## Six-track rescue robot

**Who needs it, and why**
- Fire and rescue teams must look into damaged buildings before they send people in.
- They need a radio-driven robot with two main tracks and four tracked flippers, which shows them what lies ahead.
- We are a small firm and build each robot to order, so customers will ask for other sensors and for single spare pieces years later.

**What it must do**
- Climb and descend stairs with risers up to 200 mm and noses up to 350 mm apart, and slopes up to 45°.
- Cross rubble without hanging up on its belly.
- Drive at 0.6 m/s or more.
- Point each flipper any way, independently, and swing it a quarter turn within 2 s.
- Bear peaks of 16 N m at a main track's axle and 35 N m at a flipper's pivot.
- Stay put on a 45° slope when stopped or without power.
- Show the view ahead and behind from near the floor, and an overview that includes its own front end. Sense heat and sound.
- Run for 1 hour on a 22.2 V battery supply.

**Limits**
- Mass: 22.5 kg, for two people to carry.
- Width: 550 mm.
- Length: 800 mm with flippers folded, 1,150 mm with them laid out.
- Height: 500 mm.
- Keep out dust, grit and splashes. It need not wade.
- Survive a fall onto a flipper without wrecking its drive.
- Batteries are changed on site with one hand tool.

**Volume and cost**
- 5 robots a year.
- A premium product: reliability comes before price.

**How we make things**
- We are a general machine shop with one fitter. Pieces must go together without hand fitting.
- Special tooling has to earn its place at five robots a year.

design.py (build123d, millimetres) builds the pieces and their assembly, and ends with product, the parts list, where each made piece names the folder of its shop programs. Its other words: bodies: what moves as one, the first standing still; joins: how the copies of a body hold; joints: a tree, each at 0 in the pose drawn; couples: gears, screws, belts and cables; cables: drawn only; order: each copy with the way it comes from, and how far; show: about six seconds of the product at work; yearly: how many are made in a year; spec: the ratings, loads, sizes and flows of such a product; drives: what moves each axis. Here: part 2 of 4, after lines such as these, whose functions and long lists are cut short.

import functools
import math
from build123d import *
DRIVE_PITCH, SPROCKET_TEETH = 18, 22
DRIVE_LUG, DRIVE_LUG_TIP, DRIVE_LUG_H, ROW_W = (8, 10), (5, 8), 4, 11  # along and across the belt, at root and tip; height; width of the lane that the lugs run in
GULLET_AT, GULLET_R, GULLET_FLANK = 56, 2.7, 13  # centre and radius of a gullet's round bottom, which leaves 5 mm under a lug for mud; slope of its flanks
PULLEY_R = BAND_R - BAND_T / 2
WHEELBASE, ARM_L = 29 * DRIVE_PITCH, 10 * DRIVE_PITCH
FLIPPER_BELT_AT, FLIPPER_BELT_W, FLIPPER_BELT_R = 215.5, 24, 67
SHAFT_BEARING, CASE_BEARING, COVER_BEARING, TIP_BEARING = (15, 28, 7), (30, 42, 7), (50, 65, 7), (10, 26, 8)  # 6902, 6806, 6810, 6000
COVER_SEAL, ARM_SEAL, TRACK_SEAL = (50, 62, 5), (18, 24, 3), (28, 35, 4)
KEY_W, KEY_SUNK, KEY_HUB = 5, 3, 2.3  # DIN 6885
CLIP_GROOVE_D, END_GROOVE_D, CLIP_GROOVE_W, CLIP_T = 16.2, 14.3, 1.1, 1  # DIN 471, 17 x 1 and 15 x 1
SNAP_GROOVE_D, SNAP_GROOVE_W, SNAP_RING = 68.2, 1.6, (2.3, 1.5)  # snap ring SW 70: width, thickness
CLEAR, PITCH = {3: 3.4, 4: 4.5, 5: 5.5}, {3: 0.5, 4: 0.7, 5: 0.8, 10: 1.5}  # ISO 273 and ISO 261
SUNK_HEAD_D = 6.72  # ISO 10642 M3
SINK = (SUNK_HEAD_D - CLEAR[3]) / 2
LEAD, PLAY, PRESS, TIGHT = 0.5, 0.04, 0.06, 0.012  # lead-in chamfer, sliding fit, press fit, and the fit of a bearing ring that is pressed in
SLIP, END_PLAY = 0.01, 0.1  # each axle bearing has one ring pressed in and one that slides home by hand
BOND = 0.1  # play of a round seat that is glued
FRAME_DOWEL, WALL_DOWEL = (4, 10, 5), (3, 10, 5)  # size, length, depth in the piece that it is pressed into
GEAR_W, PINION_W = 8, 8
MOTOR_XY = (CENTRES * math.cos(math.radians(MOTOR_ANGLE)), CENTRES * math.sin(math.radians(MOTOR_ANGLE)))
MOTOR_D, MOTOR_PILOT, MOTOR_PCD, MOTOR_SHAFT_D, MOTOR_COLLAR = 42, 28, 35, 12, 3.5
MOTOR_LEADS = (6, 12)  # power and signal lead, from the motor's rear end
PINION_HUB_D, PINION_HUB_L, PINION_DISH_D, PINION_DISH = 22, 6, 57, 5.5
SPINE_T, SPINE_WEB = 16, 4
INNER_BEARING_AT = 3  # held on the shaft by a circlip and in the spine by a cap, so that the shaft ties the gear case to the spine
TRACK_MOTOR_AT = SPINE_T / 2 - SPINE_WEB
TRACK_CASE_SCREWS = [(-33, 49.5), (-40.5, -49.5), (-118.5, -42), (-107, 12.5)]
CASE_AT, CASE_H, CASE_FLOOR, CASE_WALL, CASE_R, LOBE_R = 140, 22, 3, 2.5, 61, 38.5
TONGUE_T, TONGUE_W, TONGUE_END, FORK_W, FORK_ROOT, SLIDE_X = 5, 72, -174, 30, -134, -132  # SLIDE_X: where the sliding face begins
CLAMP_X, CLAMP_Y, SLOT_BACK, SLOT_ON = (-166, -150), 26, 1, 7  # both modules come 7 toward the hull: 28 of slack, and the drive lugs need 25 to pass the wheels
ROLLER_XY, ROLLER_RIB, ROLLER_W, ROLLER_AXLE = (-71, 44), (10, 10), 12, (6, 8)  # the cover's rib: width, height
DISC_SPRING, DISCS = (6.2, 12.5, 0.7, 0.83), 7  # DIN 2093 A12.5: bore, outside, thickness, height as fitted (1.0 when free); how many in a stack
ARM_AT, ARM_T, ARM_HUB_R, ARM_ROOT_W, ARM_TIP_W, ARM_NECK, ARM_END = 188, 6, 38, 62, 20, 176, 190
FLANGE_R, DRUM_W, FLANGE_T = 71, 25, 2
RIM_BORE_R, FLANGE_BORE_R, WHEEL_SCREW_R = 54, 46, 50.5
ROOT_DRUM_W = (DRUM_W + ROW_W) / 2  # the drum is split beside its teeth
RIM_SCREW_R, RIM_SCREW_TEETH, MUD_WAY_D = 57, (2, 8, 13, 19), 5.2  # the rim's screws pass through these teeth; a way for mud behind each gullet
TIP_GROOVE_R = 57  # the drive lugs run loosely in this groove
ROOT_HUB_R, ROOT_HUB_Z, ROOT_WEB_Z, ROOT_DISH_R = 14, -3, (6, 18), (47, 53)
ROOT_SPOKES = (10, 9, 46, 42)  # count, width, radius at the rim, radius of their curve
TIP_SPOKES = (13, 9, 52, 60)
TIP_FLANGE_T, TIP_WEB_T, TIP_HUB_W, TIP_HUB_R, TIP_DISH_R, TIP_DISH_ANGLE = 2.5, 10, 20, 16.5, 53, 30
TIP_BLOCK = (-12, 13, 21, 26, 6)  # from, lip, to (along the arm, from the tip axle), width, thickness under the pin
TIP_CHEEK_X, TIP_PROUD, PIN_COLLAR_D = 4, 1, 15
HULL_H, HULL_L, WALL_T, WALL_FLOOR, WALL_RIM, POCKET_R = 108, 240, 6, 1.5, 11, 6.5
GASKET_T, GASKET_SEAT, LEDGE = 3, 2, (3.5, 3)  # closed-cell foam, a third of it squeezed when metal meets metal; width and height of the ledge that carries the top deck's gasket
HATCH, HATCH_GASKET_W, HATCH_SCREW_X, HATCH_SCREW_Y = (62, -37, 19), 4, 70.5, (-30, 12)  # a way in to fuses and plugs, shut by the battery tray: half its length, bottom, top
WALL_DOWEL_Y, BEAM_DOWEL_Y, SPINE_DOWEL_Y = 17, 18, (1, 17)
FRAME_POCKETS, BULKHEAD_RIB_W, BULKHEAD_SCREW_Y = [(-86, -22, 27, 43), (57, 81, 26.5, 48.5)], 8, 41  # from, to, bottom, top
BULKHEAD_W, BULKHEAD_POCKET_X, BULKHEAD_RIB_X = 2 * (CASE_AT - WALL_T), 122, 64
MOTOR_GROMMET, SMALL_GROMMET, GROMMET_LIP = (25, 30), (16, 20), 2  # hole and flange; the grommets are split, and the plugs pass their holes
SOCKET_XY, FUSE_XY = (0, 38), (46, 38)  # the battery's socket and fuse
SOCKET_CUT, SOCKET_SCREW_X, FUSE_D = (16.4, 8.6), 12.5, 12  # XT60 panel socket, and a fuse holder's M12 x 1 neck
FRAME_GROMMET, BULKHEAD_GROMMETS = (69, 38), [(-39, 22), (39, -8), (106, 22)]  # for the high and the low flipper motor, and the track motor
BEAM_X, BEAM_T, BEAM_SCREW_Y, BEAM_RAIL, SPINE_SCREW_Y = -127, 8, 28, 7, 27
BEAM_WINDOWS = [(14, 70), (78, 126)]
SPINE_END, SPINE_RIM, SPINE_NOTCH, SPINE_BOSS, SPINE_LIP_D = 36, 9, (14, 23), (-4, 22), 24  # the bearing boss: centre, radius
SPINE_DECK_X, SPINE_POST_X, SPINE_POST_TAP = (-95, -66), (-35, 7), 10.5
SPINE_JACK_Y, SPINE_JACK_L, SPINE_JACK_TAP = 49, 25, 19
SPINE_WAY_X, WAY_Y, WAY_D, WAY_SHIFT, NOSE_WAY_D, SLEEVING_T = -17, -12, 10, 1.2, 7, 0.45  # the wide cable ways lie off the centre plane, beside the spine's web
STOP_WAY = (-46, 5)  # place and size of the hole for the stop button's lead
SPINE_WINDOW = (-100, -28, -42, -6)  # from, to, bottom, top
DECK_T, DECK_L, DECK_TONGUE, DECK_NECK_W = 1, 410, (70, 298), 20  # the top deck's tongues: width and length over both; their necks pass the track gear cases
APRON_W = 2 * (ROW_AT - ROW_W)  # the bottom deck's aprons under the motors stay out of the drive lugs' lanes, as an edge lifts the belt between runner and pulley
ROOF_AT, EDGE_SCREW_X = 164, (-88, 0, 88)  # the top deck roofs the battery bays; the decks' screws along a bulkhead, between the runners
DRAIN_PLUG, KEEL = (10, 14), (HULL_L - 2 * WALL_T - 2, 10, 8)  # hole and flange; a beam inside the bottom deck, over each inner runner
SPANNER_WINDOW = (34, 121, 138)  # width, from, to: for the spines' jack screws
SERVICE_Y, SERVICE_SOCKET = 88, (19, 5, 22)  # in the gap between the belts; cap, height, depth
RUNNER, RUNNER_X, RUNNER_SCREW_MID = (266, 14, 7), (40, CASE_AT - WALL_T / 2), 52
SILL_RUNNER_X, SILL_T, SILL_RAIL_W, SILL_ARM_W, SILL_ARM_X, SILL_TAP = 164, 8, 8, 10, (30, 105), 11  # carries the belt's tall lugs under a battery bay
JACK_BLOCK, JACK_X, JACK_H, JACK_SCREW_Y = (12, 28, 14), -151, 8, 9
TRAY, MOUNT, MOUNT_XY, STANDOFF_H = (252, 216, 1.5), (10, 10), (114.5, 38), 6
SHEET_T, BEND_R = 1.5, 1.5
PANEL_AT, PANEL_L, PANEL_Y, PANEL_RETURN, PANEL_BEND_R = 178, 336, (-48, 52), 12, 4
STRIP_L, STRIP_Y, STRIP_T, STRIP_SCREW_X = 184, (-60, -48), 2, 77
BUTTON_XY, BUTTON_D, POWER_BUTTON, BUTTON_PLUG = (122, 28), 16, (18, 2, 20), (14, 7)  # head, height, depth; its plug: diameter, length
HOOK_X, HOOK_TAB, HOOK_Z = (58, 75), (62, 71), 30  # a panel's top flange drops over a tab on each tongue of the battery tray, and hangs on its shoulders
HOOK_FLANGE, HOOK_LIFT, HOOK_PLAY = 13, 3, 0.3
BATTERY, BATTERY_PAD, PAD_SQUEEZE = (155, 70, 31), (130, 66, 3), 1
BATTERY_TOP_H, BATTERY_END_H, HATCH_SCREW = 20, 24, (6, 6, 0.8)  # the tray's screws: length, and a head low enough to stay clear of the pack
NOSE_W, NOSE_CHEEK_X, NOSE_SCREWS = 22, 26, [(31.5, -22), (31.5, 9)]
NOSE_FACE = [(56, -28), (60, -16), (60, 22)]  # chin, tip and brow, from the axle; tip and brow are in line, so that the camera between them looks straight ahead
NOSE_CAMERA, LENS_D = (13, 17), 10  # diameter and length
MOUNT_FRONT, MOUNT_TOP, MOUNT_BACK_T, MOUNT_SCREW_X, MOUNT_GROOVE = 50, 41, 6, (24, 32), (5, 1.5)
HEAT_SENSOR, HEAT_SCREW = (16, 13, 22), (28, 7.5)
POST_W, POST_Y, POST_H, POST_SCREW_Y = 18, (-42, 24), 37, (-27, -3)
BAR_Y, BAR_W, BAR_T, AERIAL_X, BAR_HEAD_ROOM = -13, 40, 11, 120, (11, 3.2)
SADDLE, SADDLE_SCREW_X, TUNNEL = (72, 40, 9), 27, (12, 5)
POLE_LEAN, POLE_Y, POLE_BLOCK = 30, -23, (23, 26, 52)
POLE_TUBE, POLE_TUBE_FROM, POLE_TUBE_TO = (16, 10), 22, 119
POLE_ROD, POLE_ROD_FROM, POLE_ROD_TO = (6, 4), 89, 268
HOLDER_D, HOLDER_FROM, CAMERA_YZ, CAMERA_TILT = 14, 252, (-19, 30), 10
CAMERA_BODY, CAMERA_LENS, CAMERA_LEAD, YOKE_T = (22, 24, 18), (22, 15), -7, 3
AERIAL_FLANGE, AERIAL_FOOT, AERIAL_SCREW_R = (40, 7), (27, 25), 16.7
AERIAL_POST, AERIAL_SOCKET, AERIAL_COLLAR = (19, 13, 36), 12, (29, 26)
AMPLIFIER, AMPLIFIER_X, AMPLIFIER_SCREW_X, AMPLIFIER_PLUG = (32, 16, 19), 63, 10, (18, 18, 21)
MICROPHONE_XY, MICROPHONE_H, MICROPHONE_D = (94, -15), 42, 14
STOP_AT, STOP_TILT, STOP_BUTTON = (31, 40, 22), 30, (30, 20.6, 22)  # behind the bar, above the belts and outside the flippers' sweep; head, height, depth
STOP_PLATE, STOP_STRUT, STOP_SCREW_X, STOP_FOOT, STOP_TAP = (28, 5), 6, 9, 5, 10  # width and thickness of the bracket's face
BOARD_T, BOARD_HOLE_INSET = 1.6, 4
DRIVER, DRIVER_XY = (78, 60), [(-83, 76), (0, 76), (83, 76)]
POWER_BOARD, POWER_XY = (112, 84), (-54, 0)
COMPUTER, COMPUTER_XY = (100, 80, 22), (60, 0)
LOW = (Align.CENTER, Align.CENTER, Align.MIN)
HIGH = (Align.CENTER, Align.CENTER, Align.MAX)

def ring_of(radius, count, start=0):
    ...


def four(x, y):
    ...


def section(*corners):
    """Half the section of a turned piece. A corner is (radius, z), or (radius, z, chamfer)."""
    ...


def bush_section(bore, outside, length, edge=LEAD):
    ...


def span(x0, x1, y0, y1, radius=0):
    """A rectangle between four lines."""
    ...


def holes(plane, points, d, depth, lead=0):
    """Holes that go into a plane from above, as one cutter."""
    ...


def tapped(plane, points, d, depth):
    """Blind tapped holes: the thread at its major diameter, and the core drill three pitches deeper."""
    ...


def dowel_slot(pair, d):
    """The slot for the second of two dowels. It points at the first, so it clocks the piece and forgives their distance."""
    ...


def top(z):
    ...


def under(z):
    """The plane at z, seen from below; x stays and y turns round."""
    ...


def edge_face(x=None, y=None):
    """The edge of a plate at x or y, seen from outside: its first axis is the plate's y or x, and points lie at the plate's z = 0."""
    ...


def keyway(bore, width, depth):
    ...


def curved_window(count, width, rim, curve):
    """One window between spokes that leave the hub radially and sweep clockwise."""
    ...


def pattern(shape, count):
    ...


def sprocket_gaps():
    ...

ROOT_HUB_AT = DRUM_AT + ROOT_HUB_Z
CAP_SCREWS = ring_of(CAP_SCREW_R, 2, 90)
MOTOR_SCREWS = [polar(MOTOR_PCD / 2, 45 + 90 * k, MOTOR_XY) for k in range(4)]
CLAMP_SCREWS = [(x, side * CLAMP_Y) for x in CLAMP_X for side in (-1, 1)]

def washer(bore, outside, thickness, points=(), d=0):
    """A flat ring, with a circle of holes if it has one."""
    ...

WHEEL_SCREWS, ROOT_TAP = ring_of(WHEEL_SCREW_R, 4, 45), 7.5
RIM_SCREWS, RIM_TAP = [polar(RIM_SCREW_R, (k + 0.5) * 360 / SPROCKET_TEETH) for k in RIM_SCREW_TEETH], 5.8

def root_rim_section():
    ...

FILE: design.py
def make_root_rim():
    with BuildPart() as part:
        revolve(root_rim_section(), Axis.Z)
        add(tapped(under(ROOT_DRUM_W), RIM_SCREWS, 3, RIM_TAP), mode=Mode.SUBTRACT)
    return part.part


def root_drum_section():
    return bush_section(2 * RIM_BORE_R, 2 * PULLEY_R, ROOT_DRUM_W, 0.3)


MUD_WAYS = ring_of(GULLET_AT, SPROCKET_TEETH)


def make_root_drum():
    """The teeth stand on its outer face, and each gullet runs on under the drum to a hole in the flange."""
    with BuildPart() as part:
        revolve(root_drum_section(), Axis.Z)
        extrude(top(ROOT_DRUM_W) * sprocket_gaps(), -ROW_W, mode=Mode.SUBTRACT)
        for points, d in ((MUD_WAYS, MUD_WAY_D), (RIM_SCREWS, CLEAR[3])):
            add(holes(top(ROOT_DRUM_W), points, d, ROOT_DRUM_W), mode=Mode.SUBTRACT)
    return part.part


def make_root_flange():
    with BuildPart() as part:
        add(washer(2 * FLANGE_BORE_R, 2 * FLANGE_R, FLANGE_T, RIM_SCREWS + WHEEL_SCREWS, CLEAR[3]))
        add(holes(top(FLANGE_T), MUD_WAYS, MUD_WAY_D, FLANGE_T), mode=Mode.SUBTRACT)
    return part.part


def root_wheel_section():
    bore, rim, face = SHAFT_BEARING[0] / 2 + PLAY / 2, RIM_BORE_R - PLAY, DRUM_W + FLANGE_T - LEAD
    return section((bore, ROOT_HUB_Z, LEAD), (ROOT_HUB_R, ROOT_HUB_Z, LEAD), (ROOT_HUB_R, ROOT_WEB_Z[0]), (ROOT_DISH_R[0], ROOT_WEB_Z[0]), (ROOT_DISH_R[0], 0), (rim, 0), (rim, face, LEAD),
                   (ROOT_DISH_R[1] - 1, face), (ROOT_DISH_R[0], ROOT_WEB_Z[1]), (bore, ROOT_WEB_Z[1], LEAD))


def make_root_wheel():
    with BuildPart() as part:
        revolve(root_wheel_section(), Axis.Z)
        extrude(pattern(curved_window(*ROOT_SPOKES), ROOT_SPOKES[0]), DRUM_W, mode=Mode.SUBTRACT)
        extrude(pattern(keyway(SHAFT_BEARING[0], KEY_W, KEY_HUB), 2), DRUM_W, both=True, mode=Mode.SUBTRACT)
        add(tapped(under(0), [(x, -y) for x, y in WHEEL_SCREWS], 3, ROOT_TAP), mode=Mode.SUBTRACT)
    return part.part


def root_spacer_section():
    return bush_section(SHAFT_BEARING[0] + PLAY, ARM_SEAL[0], ROOT_HUB_AT - ARM_AT, 0.3)


def make_root_spacer():
    with BuildPart() as part:
        revolve(root_spacer_section(), Axis.Z)
    return part.part


def tip_wheel_section():
    seat, hub, web, face = (TIP_BEARING[1] - PRESS) / 2, TIP_HUB_W / 2, TIP_WEB_T / 2, DRUM_W / 2 + TIP_FLANGE_T
    half = [(seat - 2, hub - TIP_BEARING[2]), (seat, hub - TIP_BEARING[2]), (seat, hub, LEAD), (TIP_HUB_R, hub), (TIP_HUB_R + hub - web, web), (TIP_DISH_R, web),
            (TIP_DISH_R + (face - web) * math.tan(math.radians(TIP_DISH_ANGLE)), face), (FLANGE_R, face, 1.2), (FLANGE_R, DRUM_W / 2), (PULLEY_R, DRUM_W / 2),
            (PULLEY_R, ROW_W / 2), (TIP_GROOVE_R, ROW_W / 2)]
    return section(*half, *[(r, -z, *edge) for r, z, *edge in half[::-1]])


def make_tip_wheel():
    with BuildPart() as part:
        revolve(tip_wheel_section(), Axis.Z)
        extrude(pattern(curved_window(*TIP_SPOKES), TIP_SPOKES[0]), DRUM_W, both=True, mode=Mode.SUBTRACT)
    return part.part


def tip_block_outline():
    start, _, end, width, _ = TIP_BLOCK
    return span(start, end, -width / 2, width / 2, 5)


def tip_block_seat():
    """Where the arm lies, and all that is open beside it."""
    start, lip, _, width, _ = TIP_BLOCK
    with BuildSketch() as seat:
        add(span(start - 9, lip, -ARM_TIP_W / 2 - 0.1, ARM_TIP_W / 2 + 0.1, 3.2))
        add(span(start - 9, TIP_CHEEK_X, -width, width))
    return seat.sketch


def make_tip_block():
    with BuildPart() as part:
        extrude(tip_block_outline(), TIP_BLOCK[4])
        extrude(tip_block_outline(), -ARM_T - TIP_PROUD)
        extrude(tip_block_seat(), -ARM_T - TIP_PROUD, mode=Mode.SUBTRACT)
        add(holes(top(TIP_BLOCK[4]), [(0, 0)], TIP_BEARING[0], TIP_BLOCK[4], 0.3), mode=Mode.SUBTRACT)
        add(holes(edge_face(x=TIP_BLOCK[2]), [(0, -ARM_T / 2)], 4, TIP_BLOCK[2] - TIP_BLOCK[1]), mode=Mode.SUBTRACT)  # jack screw
    return part.part


PIN_AT = ARM_AT + ARM_T + TIP_BLOCK[4]  # under the pin's collar
PIN_COLLAR_L = FLIPPER_BELT_AT - TIP_HUB_W / 2 - PIN_AT
PIN_ENDS = (0.5 - TIP_BLOCK[4], PIN_COLLAR_L + TIP_HUB_W - 0.3)


def tip_pin_section():
    r, collar = TIP_BEARING[0] / 2, PIN_COLLAR_D / 2 - 0.5
    return section((2.5, PIN_ENDS[0]), (r + PRESS / 4, PIN_ENDS[0], LEAD), (r + PRESS / 4, 0), (collar, 0), (collar, PIN_COLLAR_L, 0.3), (r, PIN_COLLAR_L), (r, PIN_ENDS[1], LEAD), (2.5, PIN_ENDS[1]))


def make_tip_pin():  # tapped M5 right through
    with BuildPart() as part:
        revolve(tip_pin_section(), Axis.Z)
    return part.part


def tip_spacer_section():
    return bush_section(TIP_BEARING[0] + 0.1, PIN_COLLAR_D - 1, TIP_HUB_W - 2 * TIP_BEARING[2], 0.2)


def make_tip_spacer():
    with BuildPart() as part:
        revolve(tip_spacer_section(), Axis.Z)
    return part.part


# ======== Frame

SPINE_ROOT = BEAM_X + BEAM_T / 2
SPINE_MOTOR = (MOTOR_XY[0], -MOTOR_XY[1])
SPINE_MOTOR_SCREWS = [(x, -y) for x, y in MOTOR_SCREWS]
SPINE_CASE_SCREWS = [(x, -y) for x, y in TRACK_CASE_SCREWS]
HEAT_WAY, MOUNT_SCREW_TAP = (MOUNT_TOP - 4, 5), 6.5  # height and size of the hole for the heat sensor's lead
SPINE_WAYS = [(edge_face(y=HULL_H / 2), (SPINE_WAY_X, -WAY_SHIFT), WAY_D), (edge_face(x=SPINE_ROOT), (WAY_Y, -WAY_SHIFT), WAY_D), (edge_face(x=SPINE_END), (0, 0), NOSE_WAY_D),
              (edge_face(x=SPINE_NOTCH[0]), (HEAT_WAY[0], 0), HEAT_WAY[1]), (edge_face(y=HULL_H / 2), (STOP_WAY[0], 0), STOP_WAY[1])]  # to the mast, the hull, the nose camera, the heat sensor and the stop button


def spine_outline():
    with BuildSketch() as shape:
        add(span(SPINE_ROOT, SPINE_END, -HULL_H / 2, HULL_H / 2))
        add(span(SPINE_NOTCH[0], SPINE_END, SPINE_NOTCH[1], HULL_H), mode=Mode.SUBTRACT)
        chamfer(shape.vertices().sort_by_distance((SPINE_END, -HULL_H / 2))[0], SPINE_END - SPINE_NOTCH[0])
        fillet(shape.vertices().sort_by_distance(SPINE_NOTCH)[0], POCKET_R)
    return shape.sketch


def spine_pocket():
    """The room for the motor and the cables, round the bearing boss."""
    left, right, high, corner = SPINE_ROOT + SPINE_RIM, SPINE_END - SPINE_RIM, HULL_H / 2 - SPINE_RIM, SPINE_NOTCH[0] - SPINE_RIM
    with BuildSketch() as shape:
        Polygon((left, -high), (corner + 5, -high), (right, -high + right - corner - 5), (right, SPINE_RIM), (corner, SPINE_RIM), (corner, high), (left, high), align=None)
        with Locations((SPINE_BOSS[0], 0)):
            Circle(SPINE_BOSS[1], mode=Mode.SUBTRACT)
        fillet(shape.vertices().filter_by(lambda v: abs(v.Y) > 0.01), 4.2)
    return shape.sketch


def make_spine():
    half, level = SPINE_T / 2, lambda *values: [(v, 0) for v in values]
    with BuildPart() as part:
        extrude(spine_outline(), half, both=True)
        extrude(top(-TRACK_MOTOR_AT) * spine_pocket(), SPINE_T, mode=Mode.SUBTRACT)
        extrude(span(*SPINE_WINDOW, POCKET_R), -half, mode=Mode.SUBTRACT)
        for face in (top(half), under(-half)):
            add(holes(face, [(0, 0)], SHAFT_BEARING[1] + SLIP, half - INNER_BEARING_AT, LEAD), mode=Mode.SUBTRACT)
        for points, d in (([(0, 0)], SPINE_LIP_D), ([SPINE_MOTOR], MOTOR_PILOT), (SPINE_MOTOR_SCREWS, CLEAR[4]), (NOSE_SCREWS + SPINE_CASE_SCREWS + CAP_SCREWS, 3)):
            add(holes(top(half), points, d, SPINE_T), mode=Mode.SUBTRACT)
        for side in (-1, 1):
            add(holes(edge_face(y=side * HULL_H / 2), level(*SPINE_DECK_X), 4, SPINE_RIM), mode=Mode.SUBTRACT)
        add(tapped(edge_face(y=HULL_H / 2), level(*SPINE_POST_X), 4, SPINE_POST_TAP), mode=Mode.SUBTRACT)
        add(holes(edge_face(x=SPINE_ROOT), level(-SPINE_SCREW_Y, SPINE_SCREW_Y), 5, SPINE_RIM), mode=Mode.SUBTRACT)
        add(holes(edge_face(x=SPINE_ROOT), level(*SPINE_DOWEL_Y), FRAME_DOWEL[0], FRAME_DOWEL[2] + 1), mode=Mode.SUBTRACT)
        add(tapped(edge_face(x=SPINE_ROOT), level(-SPINE_JACK_Y, SPINE_JACK_Y), 5, SPINE_JACK_TAP), mode=Mode.SUBTRACT)
        add(tapped(edge_face(y=SPINE_NOTCH[1]), level(*MOUNT_SCREW_X), 3, MOUNT_SCREW_TAP), mode=Mode.SUBTRACT)
        for face, place, d in SPINE_WAYS:
            add(holes(face, [place], d, SPINE_RIM), mode=Mode.SUBTRACT)
    return part.part


BEAM_TAP, BEAM_WAY_D = 10, 14
SPINE_DOWELS = [(0, y) for y in SPINE_DOWEL_Y]


def cross_beam_outline():
    with BuildSketch() as shape:
        Rectangle(2 * CASE_AT, TONGUE_W)
        for side in (-1, 1):
            for near, far in BEAM_WINDOWS:
                add(span(side * near, side * far, BEAM_RAIL - TONGUE_W / 2, TONGUE_W / 2 - BEAM_RAIL, POCKET_R), mode=Mode.SUBTRACT)
    return shape.sketch


def make_cross_beam():
    with BuildPart() as part:
        extrude(cross_beam_outline(), BEAM_T / 2, both=True)
        add(holes(top(BEAM_T / 2), [(0, -SPINE_SCREW_Y), (0, SPINE_SCREW_Y)], CLEAR[5], BEAM_T), mode=Mode.SUBTRACT)
        add(holes(top(BEAM_T / 2), SPINE_DOWELS[:1], FRAME_DOWEL[0], BEAM_T), mode=Mode.SUBTRACT)
        extrude(dowel_slot(SPINE_DOWELS, FRAME_DOWEL[0]), BEAM_T / 2, both=True, mode=Mode.SUBTRACT)
        add(holes(top(BEAM_T / 2), [(0, WAY_Y)], BEAM_WAY_D, BEAM_T), mode=Mode.SUBTRACT)
        for side in (-1, 1):
            add(tapped(edge_face(x=side * CASE_AT), [(-BEAM_SCREW_Y, 0), (BEAM_SCREW_Y, 0)], 4, BEAM_TAP), mode=Mode.SUBTRACT)
            add(holes(edge_face(x=side * CASE_AT), [(-BEAM_DOWEL_Y, 0), (BEAM_DOWEL_Y, 0)], FRAME_DOWEL[0], FRAME_DOWEL[2] + 1), mode=Mode.SUBTRACT)
    return part.part


BULKHEAD_X = (HULL_L - WALL_T) / 2
RUNNER_SCREW_X, EDGE_TAP = (-BULKHEAD_X, -RUNNER_SCREW_MID, 0, RUNNER_SCREW_MID, BULKHEAD_X), 7.5
FRAME_CLAMP_HOLES = [(end * (WHEELBASE / 2 + x), y) for end in (-1, 1) for x, y in CLAMP_SCREWS]
FRAME_JACK_HOLES = four(WHEELBASE / 2 + JACK_X, JACK_SCREW_Y)
FRAME_SCREWS, FRAME_DOWELS = four(BULKHEAD_X, BULKHEAD_SCREW_Y), four(BULKHEAD_X, WALL_DOWEL_Y)
WALL_DOWEL_PAIRS = [[(x, -WALL_DOWEL_Y), (x, WALL_DOWEL_Y)] for x in (-BULKHEAD_X, BULKHEAD_X)]  # one for each bulkhead
SILL_SCREWS = [(side * x, (SILL_T - HULL_H) / 2) for side in (-1, 1) for x in SILL_ARM_X]
LOOM_GROMMET = (WAY_SHIFT, WAY_Y)
HATCH_SCREWS = [(side * HATCH_SCREW_X, y) for side in (-1, 1) for y in HATCH_SCREW_Y]
SOCKET_SCREWS = [(SOCKET_XY[0] + side * SOCKET_SCREW_X, SOCKET_XY[1]) for side in (-1, 1)]
BULKHEAD_DECK_X = (-RUNNER_X[0], RUNNER_X[0], *EDGE_SCREW_X)
INSIDE_L = HULL_L - 2 * WALL_T
FRAME_LEDGE_L, BULKHEAD_LEDGE_L = INSIDE_L - 2 * BOND, BULKHEAD_W - 2 * (LEDGE[0] + BOND)
KEEL_LEDGE_L = 2 * (RUNNER_X[0] + KEEL[1])  # over the ends of both keels


def ledge(length):
    """The ledge inside a wall's upper edge. The deck seats on the edge, and its screws stay outside the gasket."""
    return span(-length / 2, length / 2, HULL_H / 2 - GASKET_SEAT - LEDGE[1], HULL_H / 2 - GASKET_SEAT)


def bulkhead_ledges():
    """The gasket's ledge, and a lower one that the keels' ends bear on, bedded in sealant."""
    with BuildSketch() as ledges:
        add(ledge(BULKHEAD_LEDGE_L))
        add(span(-KEEL_LEDGE_L / 2, KEEL_LEDGE_L / 2, KEEL[2] + BOND - HULL_H / 2, WALL_RIM - HULL_H / 2))
    return ledges.sketch


def bulkhead_pockets():
    end, rib, half = BULKHEAD_POCKET_X, BULKHEAD_RIB_X, BULKHEAD_RIB_W / 2
    with BuildSketch() as pockets:
        for left, right in ((-end, -rib - half), (half - rib, rib - half), (rib + half, end)):
            add(span(left, right, WALL_RIM - HULL_H / 2, HULL_H / 2 - WALL_RIM, POCKET_R))
    return pockets.sketch


def frame_pockets():
    with BuildSketch() as pockets:
        for sides in FRAME_POCKETS:
            add(span(*sides, POCKET_R))
    return pockets.sketch


def hatch(more=0):
    half, low, high = HATCH
    return span(-half - more, half + more, low - more, high + more, POCKET_R + more)


def hatch_seat():
    return hatch(HATCH_GASKET_W + 0.3)


def make_hatch_gasket():
    with BuildPart() as part:
        extrude(hatch(HATCH_GASKET_W), GASKET_T)
        extrude(hatch(), GASKET_T, mode=Mode.SUBTRACT)
    return part.part


def socket_cut(play=0):
    with BuildSketch() as cut:
        RectangleRounded(SOCKET_CUT[0] - play, SOCKET_CUT[1] - play, 2.2)
    return cut.sketch


def make_side_frame():
    """Faced on both sides, so that the hull's width holds to 0.1."""
    face = top(WALL_T / 2)
    with BuildPart() as part:
        Box(HULL_L, HULL_H, WALL_T)
        chamfer(part.edges().filter_by(Axis.Y).group_by(Axis.Z)[-1], LEAD)
        extrude(top(-WALL_T / 2) * ledge(FRAME_LEDGE_L), -LEDGE[0])
        extrude(top(WALL_T / 2 - WALL_FLOOR) * frame_pockets(), -WALL_T, mode=Mode.SUBTRACT)
        extrude(face * hatch_seat(), -GASKET_SEAT, mode=Mode.SUBTRACT)
        for opening in (hatch(), Pos(*SOCKET_XY) * socket_cut(), *(dowel_slot(pair, WALL_DOWEL[0]) for pair in WALL_DOWEL_PAIRS)):
            extrude(opening, WALL_T, both=True, mode=Mode.SUBTRACT)
        for points, d in ((FRAME_CLAMP_HOLES, 5), (FRAME_JACK_HOLES, 4), (FRAME_SCREWS, CLEAR[3]), (SILL_SCREWS, CLEAR[4]), (SOCKET_SCREWS + HATCH_SCREWS, 3),
                          ([first for first, _ in WALL_DOWEL_PAIRS], WALL_DOWEL[0]), ([FRAME_GROMMET], SMALL_GROMMET[0]), ([FUSE_XY], FUSE_D + 0.5)):
            add(holes(face, points, d, WALL_T), mode=Mode.SUBTRACT)
        for side in (-1, 1):
            add(tapped(edge_face(y=side * HULL_H / 2), [(x, 0) for x in RUNNER_SCREW_X], 3, EDGE_TAP), mode=Mode.SUBTRACT)
    return part.part


def make_bulkhead():
    with BuildPart() as part:
        Box(BULKHEAD_W, HULL_H, WALL_T)
        extrude(top(WALL_T / 2) * bulkhead_ledges(), LEDGE[0])
        extrude(top(WALL_FLOOR - WALL_T / 2) * bulkhead_pockets(), WALL_T, mode=Mode.SUBTRACT)
        add(holes(top(WALL_T / 2), BULKHEAD_GROMMETS, MOTOR_GROMMET[0], WALL_T), mode=Mode.SUBTRACT)
        add(holes(top(WALL_T / 2), [LOOM_GROMMET], SMALL_GROMMET[0], WALL_T), mode=Mode.SUBTRACT)
        for side in (-1, 1):
            add(tapped(edge_face(x=side * BULKHEAD_W / 2), [(-BULKHEAD_SCREW_Y, 0), (BULKHEAD_SCREW_Y, 0)], 3, EDGE_TAP), mode=Mode.SUBTRACT)
            add(holes(edge_face(x=side * BULKHEAD_W / 2), [(-WALL_DOWEL_Y, 0), (WALL_DOWEL_Y, 0)], WALL_DOWEL[0], WALL_DOWEL[2] + 1), mode=Mode.SUBTRACT)
            add(tapped(edge_face(y=side * HULL_H / 2), [(x, 0) for x in BULKHEAD_DECK_X], 3, EDGE_TAP), mode=Mode.SUBTRACT)
    return part.part


SILL_REACH, SILL_FACE = SILL_RUNNER_X - CASE_AT, Plane.XZ  # from the side frame to the runner's middle; the face that lies on the frame


def sill_outline():
    with BuildSketch() as shape:
        add(span(-HULL_L / 2 - 2, HULL_L / 2 + 2, SILL_REACH - SILL_RAIL_W / 2, SILL_REACH + SILL_RAIL_W / 2, 2))
        for x, _ in SILL_SCREWS:
            add(span(x - SILL_ARM_W / 2, x + SILL_ARM_W / 2, 0, SILL_REACH))
        fillet(shape.vertices().filter_by(lambda v: 1 < v.Y < SILL_REACH and abs(v.X) < HULL_L / 2 - 1), 4.2)
    return shape.sketch


def make_sill():
    with BuildPart() as part:
        extrude(sill_outline(), SILL_T / 2, both=True)
        add(holes(top(SILL_T / 2), [(x, SILL_REACH) for x in RUNNER_SCREW_X], 3, SILL_T), mode=Mode.SUBTRACT)
        add(tapped(SILL_FACE, [(x, 0) for x, _ in SILL_SCREWS], 4, SILL_TAP), mode=Mode.SUBTRACT)
    return part.part


RUNNER_LINES = [side * x for side in (-1, 1) for x in RUNNER_X]
DECK_SCREWS = [(0, end * (WHEELBASE / 2 + x)) for end in (-1, 1) for x in SPINE_DECK_X]
KEEL_SCREW_Y, CLINCH_HOLE = RUNNER_SCREW_X[1:-1], 4.2
DECK_NUTS = [(side * RUNNER_X[0], y) for side in (-1, 1) for y in KEEL_SCREW_Y]  # clinch nuts in the top deck, the keels' screws in the bottom deck
EDGE_SCREWS = [(x, end * BULKHEAD_X) for end in (-1, 1) for x in EDGE_SCREW_X]
WALL_SCREWS = [(x, y) for x in RUNNER_LINES for y in RUNNER_SCREW_X if (x, y) not in DECK_NUTS]
SILL_RUNNER_SCREWS = [(side * SILL_RUNNER_X, y) for side in (-1, 1) for y in RUNNER_SCREW_X]


def deck(plates, *more):
    """A deck from the width, length and corner radius of its parts, and its own holes."""
    width, near, far = SPANNER_WINDOW
    with BuildPart() as part:
        with BuildSketch():
            for plate in plates:
                RectangleRounded(*plate)
            for points, d in ((WALL_SCREWS + EDGE_SCREWS, CLEAR[3]), *more):
                with Locations(*points):
                    Circle(d / 2, mode=Mode.SUBTRACT)
            with Locations(*[(x, y - math.copysign(SLOT_ON - SLOT_BACK, y) / 2) for x, y in DECK_SCREWS]):
                SlotCenterToCenter(SLOT_ON + SLOT_BACK, CLEAR[4], rotation=90, mode=Mode.SUBTRACT)
            for end in (-1, 1):
                add(span(-width / 2, width / 2, end * near, end * far, 3), mode=Mode.SUBTRACT)
        extrude(amount=DECK_T)
    return part.part


def make_top_deck():
    return deck([(2 * ROOF_AT, HULL_L + 12, 2), (*DECK_TONGUE, 6), (DECK_NECK_W, DECK_L, 4)], (DECK_NUTS, CLINCH_HOLE), ([(0, SERVICE_Y)], BUTTON_D + 0.2))

def make_bottom_deck():
    return deck([(2 * SILL_RUNNER_X + 10, HULL_L + 12, 2), (APRON_W, DECK_L, 6)], (four(*MOUNT_XY) + SILL_RUNNER_SCREWS + DECK_NUTS, CLEAR[3]), ([(0, 0)], DRAIN_PLUG[0]))


def make_deck_gasket():
    with BuildPart() as part:
        with BuildSketch():
            RectangleRounded(BULKHEAD_W - 2 * BOND, INSIDE_L - 2 * BOND, 0.5)
            RectangleRounded(BULKHEAD_W - 2 * LEDGE[0], INSIDE_L - 2 * LEDGE[0], 0.5, mode=Mode.SUBTRACT)
        extrude(amount=GASKET_T)
    return part.part


def make_keel():
    """Bonded and screwed inside the bottom deck: each bears the robot's weight, with its ends under the bulkheads' lower ledges."""
    with BuildPart() as part:
        Box(*KEEL, align=LOW)
        add(holes(top(KEEL[2]), [(x, 0) for x in KEEL_SCREW_Y], 3, KEEL[2]), mode=Mode.SUBTRACT)
    return part.part


RUNNER_EDGE, RUNNER_SUNK = 1.5, (6.2, 4.5)  # the counterbores leave 2.8 to wear over the screws' heads


def runner_outline():
    with BuildSketch() as shape:
        SlotOverall(*RUNNER[:2])
    return shape.sketch


def make_runner():
    thick = RUNNER[2]
    with BuildPart() as part:
        extrude(runner_outline(), thick)
        chamfer(part.edges().group_by(Axis.Z)[-1], RUNNER_EDGE)
        for d, depth in ((CLEAR[3], thick), RUNNER_SUNK):
            add(holes(top(thick), [(x, 0) for x in RUNNER_SCREW_X], d, depth), mode=Mode.SUBTRACT)
    return part.part


def make_jack_block():
    length, width, height = JACK_BLOCK
    with BuildPart() as part:
        extrude(span(-length / 2, length / 2, -width / 2, width / 2, 2), height)
        add(holes(top(height), [(0, -JACK_SCREW_Y), (0, JACK_SCREW_Y)], CLEAR[4], height), mode=Mode.SUBTRACT)
        add(holes(edge_face(x=length / 2), [(0, JACK_H)], 5, length), mode=Mode.SUBTRACT)
    return part.part


# ======== Batteries and side panels

def bent(*corners, radius=BEND_R):
    """The section of bent sheet, from the corners of its middle line."""
    with BuildSketch() as shape:
        with BuildLine():
            FilletPolyline(*corners, radius=radius + SHEET_T / 2)
            offset(amount=SHEET_T / 2, side=Side.BOTH, kind=Kind.ARC)
        make_face()
        for end, before in ((corners[0], corners[1]), (corners[-1], corners[-2])):  # square ends
            with Locations(Pos(*end) * Rot(0, 0, math.degrees(math.atan2(end[1] - before[1], end[0] - before[0])))):
                Rectangle(SHEET_T, 2 * SHEET_T, align=(Align.MIN, Align.CENTER), mode=Mode.SUBTRACT)
    return shape.sketch


SHELF_Y = STRIP_Y[1] + 4  # the battery stands on this
BATTERY_TOP = SHELF_Y + BATTERY[1] + 0.3
TRAY_DEEP = PANEL_AT - SHEET_T - CASE_AT
STRIP_SCREWS = [(x, sum(STRIP_Y) / 2) for x in (-STRIP_SCREW_X, 0, STRIP_SCREW_X)]
BATTERY_TRAY_L, BATTERY_END_Y = 164, (SHELF_Y + 6, BATTERY_TOP - 6)
TRAY_BACK = BATTERY[0] / 2 + 0.3 - BEND_R  # half the length of its flat back
HOOK_TOP, HOOK_FLANGE_L = PANEL_Y[1] + 1, 2 * HOOK_X[1] + 10
HOOK_SLOTS = [(side * (HOOK_TAB[0] - HOOK_PLAY), side * (HOOK_TAB[1] + HOOK_PLAY)) for side in (-1, 1)]
SHOULDER_Y = PANEL_Y[1] - SHEET_T
SHOULDERS = [(side * a, side * b) for side in (-1, 1) for a, b in zip(HOOK_X, HOOK_TAB)]
HOOK_SLOT_Z = (CASE_AT + HOOK_Z - HOOK_PLAY - PANEL_AT, CASE_AT + HOOK_Z + SHEET_T + HOOK_PLAY - PANEL_AT)
ACROSS = Plane.ZY  # a section across the robot: its x is the piece's z


def make_battery_tray():
    t, end = SHEET_T / 2, TRAY_BACK + BEND_R + SHEET_T / 2
    with BuildPart() as part:
        extrude(ACROSS * bent((t, BATTERY_END_Y[0]), (t, SHELF_Y - t), (TRAY_DEEP - t, SHELF_Y - t), (TRAY_DEEP - t, STRIP_Y[0])), BATTERY_TRAY_L / 2, both=True)
        extrude(ACROSS * bent((t, BATTERY_END_Y[0]), (t, BATTERY_TOP + t), (HOOK_Z + t, BATTERY_TOP + t), (HOOK_Z + t, HOOK_TOP)), HOOK_X[1], both=True)
        extrude(top(BATTERY_TOP_H) * span(-HOOK_X[0], HOOK_X[0], 0, HULL_H), TRAY_DEEP, mode=Mode.SUBTRACT)  # between the tongues
        for ends in SHOULDERS:
            extrude(span(*ends, SHOULDER_Y, HULL_H), TRAY_DEEP, mode=Mode.SUBTRACT)
        extrude(Plane.XZ.offset(-BATTERY_END_Y[1]) * bent((-end, BATTERY_END_H), (-end, t), (end, t), (end, BATTERY_END_H)), BATTERY_END_Y[1] - BATTERY_END_Y[0], dir=(0, -1, 0))
        for side in (-1, 1):  # bend reliefs
            extrude(span(side * (TRAY_BACK - 1), side * BATTERY_TRAY_L, SHELF_Y + BEND_R + 1, BATTERY_END_Y[0]), 2 * SHEET_T, mode=Mode.SUBTRACT)
        add(holes(top(SHEET_T), HATCH_SCREWS, CLEAR[3], SHEET_T), mode=Mode.SUBTRACT)
        add(holes(top(TRAY_DEEP), STRIP_SCREWS, CLINCH_HOLE, SHEET_T), mode=Mode.SUBTRACT)
    return part.part


def make_battery_pad():
    length, height, thick = BATTERY_PAD
    with BuildPart() as part:
        with BuildSketch():
            with Locations((0, SHELF_Y + BATTERY[1] / 2)):
                RectangleRounded(length, height, 4)
        extrude(amount=thick)
    return part.part


def side_panel(buttons):
    t, end = SHEET_T / 2, (PANEL_L - SHEET_T) / 2
    with BuildPart() as part:
        extrude(Plane.XZ.offset(-PANEL_Y[1]) * bent((-end, -PANEL_RETURN), (-end, -t), (end, -t), (end, -PANEL_RETURN), radius=PANEL_BEND_R), PANEL_Y[1] - PANEL_Y[0], dir=(0, -1, 0))
        extrude(span(-STRIP_L / 2, STRIP_L / 2, *STRIP_Y), -SHEET_T)
        extrude(span(-HOOK_FLANGE_L / 2 - SHEET_T, HOOK_FLANGE_L / 2 + SHEET_T, PANEL_Y[1] - BEND_R - SHEET_T - 1, HULL_H), -SHEET_T, mode=Mode.SUBTRACT)  # bend reliefs
        extrude(ACROSS * bent((-t, 0), (-t, PANEL_Y[1] - t), (-HOOK_FLANGE, PANEL_Y[1] - t)), HOOK_FLANGE_L / 2, both=True)
        for ends in HOOK_SLOTS:
            extrude(top(HOOK_SLOT_Z[0]) * span(*ends, 0, HULL_H), HOOK_SLOT_Z[1] - HOOK_SLOT_Z[0], mode=Mode.SUBTRACT)
        add(holes(top(0), STRIP_SCREWS, CLEAR[3], SHEET_T), mode=Mode.SUBTRACT)
        for button in buttons:
            add(holes(top(0), [button], BUTTON_D + 0.2, SHEET_T), mode=Mode.SUBTRACT)
    return part.part


def make_right_panel():
    return side_panel([BUTTON_XY])


def make_left_panel():
    return side_panel([])


def make_panel_strip():
    with BuildPart() as part:
        extrude(span(-STRIP_L / 2, STRIP_L / 2, *STRIP_Y, 1.5), STRIP_T)
        add(holes(top(STRIP_T), STRIP_SCREWS, CLEAR[3], STRIP_T), mode=Mode.SUBTRACT)
    return part.part


# ======== Sensor heads

BROW, TIP = Vector(NOSE_FACE[2]), Vector(NOSE_FACE[1])
LENS = Plane((BROW + TIP) / 2, x_dir=(0, 0, 1), z_dir=(BROW - TIP).cross(Vector(0, 0, 1)))  # the nose's upright face
LENS_LIP = 1.5


def make_nose():
    low, high = NOSE_FACE[0][1], NOSE_FACE[2][1]
    with BuildPart() as part:
        with BuildSketch():
            Polygon((NOSE_CHEEK_X, low), *NOSE_FACE, (NOSE_CHEEK_X, high), align=None)
        extrude(amount=NOSE_W / 2, both=True)
        extrude(span(0, SPINE_END, 2 * low, 2 * high), SPINE_T / 2 + 0.15, both=True, mode=Mode.SUBTRACT)  # it straddles the spine
        add(holes(LENS, [(0, 0)], LENS_D, LENS_LIP), mode=Mode.SUBTRACT)
        add(holes(LENS.offset(-LENS_LIP), [(0, 0)], NOSE_CAMERA[0] + 0.3, 2 * NOSE_CAMERA[1]), mode=Mode.SUBTRACT)
        add(holes(top(NOSE_W / 2), NOSE_SCREWS, CLEAR[3], NOSE_W / 2, SINK), mode=Mode.SUBTRACT)
    return part.part


MOUNT_SUNK, HEAT_TAP = 11, 7
MOUNT_BACK = Plane((SPINE_NOTCH[0], 0, 0), x_dir=(0, 1, 0), z_dir=(-1, 0, 0))
HEAT_SCREWS = [(HEAT_SCREW[0], side * HEAT_SCREW[1]) for side in (-1, 1)]


def sensor_mount_outline():
    (back, low), middle = SPINE_NOTCH, (SPINE_NOTCH[1] + MOUNT_TOP) / 2
    with BuildSketch() as shape:
        add(span(back, MOUNT_FRONT, low, MOUNT_TOP))
        add(span(back, back + MOUNT_BACK_T, low, HULL_H / 2))
        chamfer(shape.vertices().sort_by_distance(SPINE_NOTCH)[0], POCKET_R - 2)
        chamfer(shape.vertices().sort_by_distance((MOUNT_FRONT, MOUNT_TOP))[0], 2)
        with Locations((MOUNT_FRONT + MOUNT_GROOVE[1], middle)):
            Circle(MOUNT_GROOVE[0] / 2 + 1, mode=Mode.SUBTRACT)
    return shape.sketch


def make_sensor_mount():
    face = edge_face(y=MOUNT_TOP)
    with BuildPart() as part:
        extrude(sensor_mount_outline(), NOSE_W / 2, both=True)
        add(holes(face, [(x, 0) for x in MOUNT_SCREW_X], CLEAR[3], MOUNT_TOP), mode=Mode.SUBTRACT)
        add(holes(face, [(x, 0) for x in MOUNT_SCREW_X], 6, MOUNT_SUNK), mode=Mode.SUBTRACT)
        add(tapped(face, HEAT_SCREWS, 3, HEAT_TAP), mode=Mode.SUBTRACT)
        add(holes(MOUNT_BACK, [(HEAT_WAY[0], 0)], HEAT_WAY[1], MOUNT_SCREW_X[0] - SPINE_NOTCH[0]), mode=Mode.SUBTRACT)  # the sensor's lead
    return part.part


# ======== Mast: x across the robot, y to the rear from the rear axle, z up

POST_SUNK, POST_TAP, MAST_WAY = 27, 11, (WAY_SHIFT, SPINE_WAY_X)


def make_mast_post():
    face = top(POST_H)
    with BuildPart() as part:
        extrude(span(-POST_W / 2, POST_W / 2, *POST_Y, 3), POST_H)
        add(holes(face, [(0, y) for y in SPINE_POST_X], CLEAR[4], POST_H), mode=Mode.SUBTRACT)
        add(holes(face, [(0, y) for y in SPINE_POST_X], 8, POST_SUNK), mode=Mode.SUBTRACT)
        add(holes(face, [MAST_WAY], WAY_D, POST_H), mode=Mode.SUBTRACT)
        add(tapped(face, [(0, y) for y in POST_SCREW_Y], 5, POST_TAP), mode=Mode.SUBTRACT)
    return part.part


BAR_SCREWS = [(0, y) for y in POST_SCREW_Y]
SADDLE_SCREWS = [(x, BAR_Y + y) for x, y in four(SADDLE_SCREW_X, BAR_W / 2 - 6)]
AERIAL_SCREWS = ring_of(AERIAL_SCREW_R, 4, 45)
BAR_AERIAL_HOLES = [(side * (AERIAL_X + x), BAR_Y + y) for side in (-1, 1) for x, y in AERIAL_SCREWS]
AMPLIFIER_SCREWS = [(side * (AMPLIFIER_X + x), BAR_Y) for side in (-1, 1) for x in (-AMPLIFIER_SCREW_X, AMPLIFIER_SCREW_X)]
MICROPHONE = (MICROPHONE_XY[0], BAR_Y + MICROPHONE_XY[1])
BAR_BACK, STOP_SCREWS = BAR_Y + BAR_W / 2, [(STOP_AT[0] + side * STOP_SCREW_X, BAR_T / 2) for side in (-1, 1)]


def bar_outline():
    with BuildSketch() as shape:
        with Locations((0, BAR_Y)):
            SlotCenterToCenter(2 * AERIAL_X, BAR_W)
    return shape.sketch


def make_mast_bar():
    face = top(BAR_T)
    with BuildPart() as part:
        extrude(bar_outline(), BAR_T)
        for points, d in ((BAR_SCREWS, CLEAR[5]), ([MAST_WAY], WAY_D), (SADDLE_SCREWS + BAR_AERIAL_HOLES, 3), (AMPLIFIER_SCREWS, CLEAR[3]), ([MICROPHONE], 4)):
            add(holes(face, points, d, BAR_T), mode=Mode.SUBTRACT)
        add(tapped(edge_face(y=BAR_BACK), [(x, -z) for x, z in STOP_SCREWS], 3, STOP_TAP), mode=Mode.SUBTRACT)
    return part.part


STOP = Pos(*STOP_AT) * Rot(STOP_TILT - 90, 0, 0)  # from the top of the bar; z is the stop button's axis


def make_stop_bracket():
    width, thick = STOP_PLATE
    side = lambda low, back: tuple((STOP * Pos(0, low, -back)).position)[1:]  # a corner, from the middle of the face
    down_to = lambda corner, z: (corner[0] - (corner[1] - z) / math.tan(math.radians(STOP_TILT)), z)
    knee, heel = side(width / 2, thick), side(width / 2 + STOP_STRUT, 0)
    with BuildPart() as part:
        with BuildSketch(Plane.YZ.offset(STOP_AT[0])):
            Polygon((BAR_BACK, 0), (BAR_BACK, -BAR_T), down_to(heel, -BAR_T), heel, side(-width / 2, 0), side(-width / 2, thick), knee, down_to(knee, 0), align=None)
        extrude(amount=width / 2, both=True)
        add(holes(Plane(STOP), [(0, 0)], BUTTON_D + 0.3, thick), mode=Mode.SUBTRACT)
        for d, depth in ((CLEAR[3], STOP_AT[1] - BAR_BACK), (6.2, STOP_AT[1] - BAR_BACK - STOP_FOOT)):
            add(holes(edge_face(y=STOP_AT[1]), STOP_SCREWS, d, depth), mode=Mode.SUBTRACT)
    return part.part


POLE = Pos(0, POLE_Y, SADDLE[2]) * Rot(-POLE_LEAN, 0, 0)  # from the top of the bar; z runs up the pole


def make_pole_foot():
    width, depth, length = POLE_BLOCK
    with BuildPart() as part:
        with Locations(POLE * Pos(0, 0, -depth)):
            Box(width, depth, length + depth, align=LOW)
        fillet(part.edges().sort_by(SortBy.LENGTH)[-4:], 2)
        extrude(span(-width, width, BAR_Y - BAR_W / 2 - 4, BAR_W), 2 * length, mode=Mode.INTERSECT)
        extrude(span(-SADDLE[0] / 2, SADDLE[0] / 2, BAR_Y - SADDLE[1] / 2, BAR_Y + SADDLE[1] / 2, 3), SADDLE[2])
        add(holes(top(SADDLE[2]), SADDLE_SCREWS, CLEAR[3], SADDLE[2]), mode=Mode.SUBTRACT)
        add(holes(top(SADDLE[2]), SADDLE_SCREWS, 6.2, 3.5), mode=Mode.SUBTRACT)
        extrude(span(-SADDLE[0], SADDLE[0], SPINE_WAY_X - TUNNEL[0] / 2 + 2, SPINE_WAY_X + TUNNEL[0] / 2 + 2), TUNNEL[1], mode=Mode.SUBTRACT)  # ways for the leads
        extrude(span(-8, 8, POLE_Y - 4, SPINE_WAY_X + 7, 3), SADDLE[2] + 3, mode=Mode.SUBTRACT)
        room, high = BAR_HEAD_ROOM
        extrude(span(-room / 2, room / 2, POST_SCREW_Y[0] - room / 2, POST_SCREW_Y[1] + room / 2, 4), high, mode=Mode.SUBTRACT)  # for the heads of the bar's screws
        add(holes(Plane(POLE).offset(length), [(0, 0)], POLE_TUBE[0] + 0.2, length - POLE_TUBE_FROM, LEAD), mode=Mode.SUBTRACT)
        add(holes(Plane(POLE).offset(length), [(0, 0)], 10, length), mode=Mode.SUBTRACT)
    return part.part


def pole_tube_section():
    outside, socket, length, stop = POLE_TUBE[0] / 2, (POLE_ROD[0] + BOND) / 2, POLE_TUBE_TO - POLE_TUBE_FROM, POLE_ROD_FROM - POLE_TUBE_FROM
    bore, way = POLE_TUBE[1] / 2, POLE_ROD[1] / 2
    return section((bore, 0), (outside, 0, LEAD), (outside, length, LEAD), (socket, length), (socket, stop), (way, stop), (way, stop - 5), (bore, stop - 5))


def make_pole_tube():
    with BuildPart() as part:
        revolve(pole_tube_section(), Axis.Z)
    return part.part


def make_pole_rod():
    return washer(POLE_ROD[1], POLE_ROD[0], POLE_ROD_TO - POLE_ROD_FROM)


CAMERA = Pos(0, *CAMERA_YZ) * Rot(POLE_LEAN + CAMERA_TILT + 90, 0, 0)  # from the holder's lower end; z is the line of sight


def make_camera_holder():
    inside, socket = CAMERA_BODY[0] / 2 + 0.1, POLE_ROD_TO - HOLDER_FROM
    with BuildPart() as part:
        with BuildSketch(Plane.YZ) as cheek:
            with Locations(CAMERA_YZ):
                Circle(11)
            with Locations((0, socket)):
                Circle(HOLDER_D / 2)
            make_hull()
        extrude(amount=inside + YOKE_T, both=True)
        with Locations(CAMERA):
            Box(2 * inside, CAMERA_BODY[1] + 4, 3 * CAMERA_BODY[2], mode=Mode.SUBTRACT)
        Cylinder(HOLDER_D / 2, socket, align=LOW)
        add(holes(under(0), [(0, 0)], POLE_ROD[0] + 0.2, socket, LEAD), mode=Mode.SUBTRACT)
        add(holes(under(0), [(0, 0)], POLE_ROD[1] + 0.5, 2 * socket), mode=Mode.SUBTRACT)
        add(holes(Plane(CAMERA * Pos(0, 0, CAMERA_LEAD) * Rot(-90, 0, 0)), [(0, 0)], POLE_ROD[1] + 0.5, CAMERA_BODY[1] - 2), mode=Mode.SUBTRACT)  # the camera's lead
        add(holes(Plane.YZ.offset(2 * inside), [CAMERA_YZ], CLEAR[3], 4 * inside), mode=Mode.SUBTRACT)  # the camera tilts here and is clamped
    return part.part


AERIAL_WAY = (AERIAL_FLANGE[1] + 2.5, 5)  # height and size of the hole for the coaxial lead
AERIAL_WAY_L = (AERIAL_FOOT[0] - AERIAL_POST[1]) / 2 + 1


def aerial_foot_section():
    (flange, t), (body, height), (post, bore, _) = AERIAL_FLANGE, AERIAL_FOOT, AERIAL_POST
    floor = height - AERIAL_SOCKET
    return section((bore / 2, 0), (flange / 2, 0), (flange / 2, t, LEAD), (body / 2, t), (body / 2, height, LEAD), (post / 2, height, LEAD), (post / 2, floor), (bore / 2, floor))


def make_aerial_foot():
    with BuildPart() as part:
        revolve(aerial_foot_section(), Axis.Z)
        add(holes(top(AERIAL_FLANGE[1]), AERIAL_SCREWS, CLEAR[3], AERIAL_FLANGE[1]), mode=Mode.SUBTRACT)
        add(holes(edge_face(x=-AERIAL_FOOT[0] / 2), [(0, -AERIAL_WAY[0])], AERIAL_WAY[1], AERIAL_FOOT[0] / 2), mode=Mode.SUBTRACT)
    return part.part


def aerial_post_section():
    return bush_section(AERIAL_POST[1], AERIAL_POST[0] - BOND, AERIAL_POST[2] + 2 * AERIAL_SOCKET)


def make_aerial_post():
    with BuildPart() as part:
        revolve(aerial_post_section(), Axis.Z)
    return part.part


def aerial_collar_section():
    (outside, height), post = AERIAL_COLLAR, AERIAL_POST[0] / 2
    return section((post, 0, LEAD), (outside / 2, 0, LEAD), (outside / 2, height, LEAD), (5, height), (5, AERIAL_SOCKET), (post, AERIAL_SOCKET))


def make_aerial_collar():
    with BuildPart() as part:
        revolve(aerial_collar_section(), Axis.Z)
    return part.part


# ======== Boards and their tray

def board_holes(size):
    return four(size[0] / 2 - BOARD_HOLE_INSET, size[1] / 2 - BOARD_HOLE_INSET)


DRIVER_PLACES = [Rot(0, 0, turn) * Pos(x, y) for turn in (180, 0) for x, y in DRIVER_XY]  # front row, then rear row
BOARD_POSTS = [tuple((place * Pos(x, y)).position)[:2] for place, size in [*((p, DRIVER) for p in DRIVER_PLACES), (Pos(*POWER_XY), POWER_BOARD), (Pos(*COMPUTER_XY), COMPUTER)]
               for x, y in board_holes(size)]


def make_board_tray():
    with BuildPart() as part:
        with BuildSketch():
            RectangleRounded(*TRAY[:2], 5)
            with Locations(*BOARD_POSTS):
                Circle(CLINCH_HOLE / 2, mode=Mode.SUBTRACT)
            with Locations(*four(*MOUNT_XY)):
                Circle(CLEAR[3] / 2, mode=Mode.SUBTRACT)
            for place, size in [*((p, DRIVER) for p in DRIVER_PLACES), (Pos(*POWER_XY), POWER_BOARD)]:
                with Locations(place):
                    RectangleRounded(size[0] - 22, size[1] - 22, 6, mode=Mode.SUBTRACT)
        extrude(amount=TRAY[2])
    return part.part


def bare_board(size):
    with BuildPart() as part:
        with BuildSketch():
            Rectangle(*size)
            with Locations(*board_holes(size)):
                Circle(1.6, mode=Mode.SUBTRACT)
        extrude(amount=BOARD_T)
    return part.part


def make_driver_board():
    return bare_board(DRIVER)


def make_power_board():
    return bare_board(POWER_BOARD)


# ======== Bought parts, modelled simply to their sizes

HEADS = {"ISO4762": {3: (5.5, 3), 4: (7, 4), 5: (8.5, 5)}, "ISO7380": {3: (5.7, 1.65), 4: (7.6, 2.2), 5: (9.5, 2.75)}, "ISO10642": {3: (SUNK_HEAD_D, 1.86)},
         "ISO4017": {5: (8, 3.5)}, "ISO4026": {4: (4, 0)}}


@functools.cache
def screw(name):
    """A screw by its standard name; the face that bears lies on z = 0."""
    standard, size = name.split()
    d, length = map(int, size[1:].split("x"))
    head, high = HEADS[standard][d]
    with BuildPart() as part:
        Cylinder(d / 2, length, align=HIGH)
        if standard == "ISO4017":
            extrude(hexagon(head), high)
            return part.part
        if standard == "ISO4762":
            Cylinder(head / 2, high, align=LOW)
        elif standard == "ISO7380":
            revolve(section((0, 0), (head / 2, 0), (head / 2, 0.15 * high), (0.45 * head, 0.4 * high), (0.28 * head, high), (0, high)), Axis.Z)
        elif standard == "ISO10642":
            Cone(d / 2, head / 2, high, align=HIGH)
        extrude(top(part.part.bounding_box().max.Z) * hexagon(d / 2 + 0.4 * (standard != "ISO4026")), -0.35 * d, mode=Mode.SUBTRACT)
    return part.part


def hexagon(across):
    with BuildSketch() as shape:
        RegularPolygon(across / 2, 6, major_radius=False)
    return shape.sketch


def bearing(size):
    """The inner and the outer ring of a sealed ball bearing."""
    bore, outside, width = size
    split = bore + 0.32 * (outside - bore)
    return washer(bore, split, width), washer(split + 0.4, outside, width)


def lip_seal(size):
    bore, outside, width = size
    r, o = bore / 2, outside / 2
    with BuildPart() as part:
        revolve(section((o, 0), (o, width), (r + 0.8, width), (r, 0.3 * width), (r + 0.6, 0), (r + 1.2, 0), (r + 1.5, 0.7 * width), (o - 1, 0.7 * width), (o - 1, 0)), Axis.Z)
    return part.part


def key(length):
    with BuildPart() as part:
        with BuildSketch():
            SlotOverall(length, KEY_W)
        extrude(amount=KEY_W)
    return part.part


def circlip(groove):
    r = groove / 2
    with BuildPart() as part:
        with BuildSketch():
            with Locations((0, 0.45)):
                Circle(r + 1.85)
            add(span(-5, 5, -r - 2.9, 2.1 - r, 1))
            Circle(r, mode=Mode.SUBTRACT)
            add(span(-1.65, 1.65, -r - 4, 0), mode=Mode.SUBTRACT)
            with Locations((-3.4, -r - 1.3), (3.4, -r - 1.3)):
                Circle(0.85, mode=Mode.SUBTRACT)
        extrude(amount=CLIP_T)
    return part.part


def make_snap_ring():
    width, thick = SNAP_RING
    with BuildPart() as part:
        add(washer(SNAP_GROOVE_D, SNAP_GROOVE_D + 2 * width, thick))
        extrude(span(0, SNAP_GROOVE_D, -2, 2), thick, mode=Mode.SUBTRACT)
    return part.part


def make_spring_stack():
    """Disc springs in series: the lowest stands on its rim, and the top one offers its bore to the screw's head."""
    bore, outside, t, height = DISC_SPRING
    with BuildPart() as part:
        for k in range(DISCS):
            low, high = (outside / 2, bore / 2)[::(-1) ** k]
            merge = 0.02 * (k > 0)
            revolve(section((low, k * height - merge), (low, k * height + t), (high, (k + 1) * height), (high, (k + 1) * height - t)), Axis.Z)
    return part.part


def make_roller_screw():
    d, length = ROLLER_AXLE
    with BuildPart() as part:
        revolve(section((0, -9.5), (2.5, -9.5, LEAD), (2.5, 0), (d / 2, 0), (d / 2, length), (5, length), (5, length + 4.5, 0.4), (0, length + 4.5)), Axis.Z)
        extrude(top(length + 4.5) * hexagon(3), -2.4, mode=Mode.SUBTRACT)
    return part.part


def dowel(size):
    with BuildPart() as part:
        revolve(section((0, 0), (size[0] / 2, 0, 0.3), (size[0] / 2, size[1], 0.3), (0, size[1])), Axis.Z)
    return part.part


def nut(d, across, height):
    with BuildPart() as part:
        extrude(hexagon(across), height)
        Cylinder(d / 2, height, align=LOW, mode=Mode.SUBTRACT)
    return part.part


def make_clinch_nut():
    with BuildPart() as part:
        revolve(section((1.5, -0.9), (CLINCH_HOLE / 2, -0.9), (CLINCH_HOLE / 2, 0), (3.15, 0), (3.15, 1.5), (1.5, 1.5)), Axis.Z)
    return part.part


def make_hatch_screw():
    length, head, high = HATCH_SCREW
    with BuildPart() as part:
        revolve(section((0, -length), (1.5, -length, 0.3), (1.5, 0), (head / 2, 0), (head / 2, high, 0.3), (0, high)), Axis.Z)
        extrude(top(high) * hexagon(1.5), -2, mode=Mode.SUBTRACT)
    return part.part


def grommet(size, bores, wall=WALL_FLOOR):
    """A sealing grommet, with a bore for each lead; the wall's face is z = 0."""
    (hole, flange), t, far = (d / 2 for d in size), GROMMET_LIP, -wall
    with BuildPart() as part:
        revolve(section((0, t), (flange, t, 0.6), (flange, 0), (hole, 0), (hole, far), (flange, far), (flange, far - t, 0.6), (0, far - t)), Axis.Z)
        for place, d in bores:
            add(holes(top(t), [place], d, 2 * t - far), mode=Mode.SUBTRACT)
    return part.part


MOTOR_TAP, MOTOR_SHAFT_L, MOTOR_SHAFT_TAP, GLAND_L = 8, MOTOR_COLLAR + PINION_HUB_L + PINION_W - 0.3, 10, 2


def gearmotor(lengths):
    """Gearhead, motor and brake; the flange lies on z = 0 and the leads leave toward -x."""
    head, motor, brake = lengths
    r, end = MOTOR_D / 2, -sum(lengths)
    with BuildPart() as part:
        revolve(section((7.7, 2), (MOTOR_PILOT / 2 - 0.02, 2, 0.3), (MOTOR_PILOT / 2 - 0.02, 0), (r, 0, LEAD), (r, -head, LEAD), (r - 1, -head), (r - 1, -head - motor),
                        (r - 0.3, -head - motor), (r - 0.3, end, 1), (0, end), (0, -MOTOR_TAP), (7.7, -MOTOR_TAP)), Axis.Z)
        add(holes(top(0), ring_of(MOTOR_PCD / 2, 4, 45), 4, MOTOR_TAP + 1), mode=Mode.SUBTRACT)
        add(holes(edge_face(x=-r - GLAND_L), [(0, -end - lead) for lead in MOTOR_LEADS], 6.5, 2 * GLAND_L + 2))
    return part.part
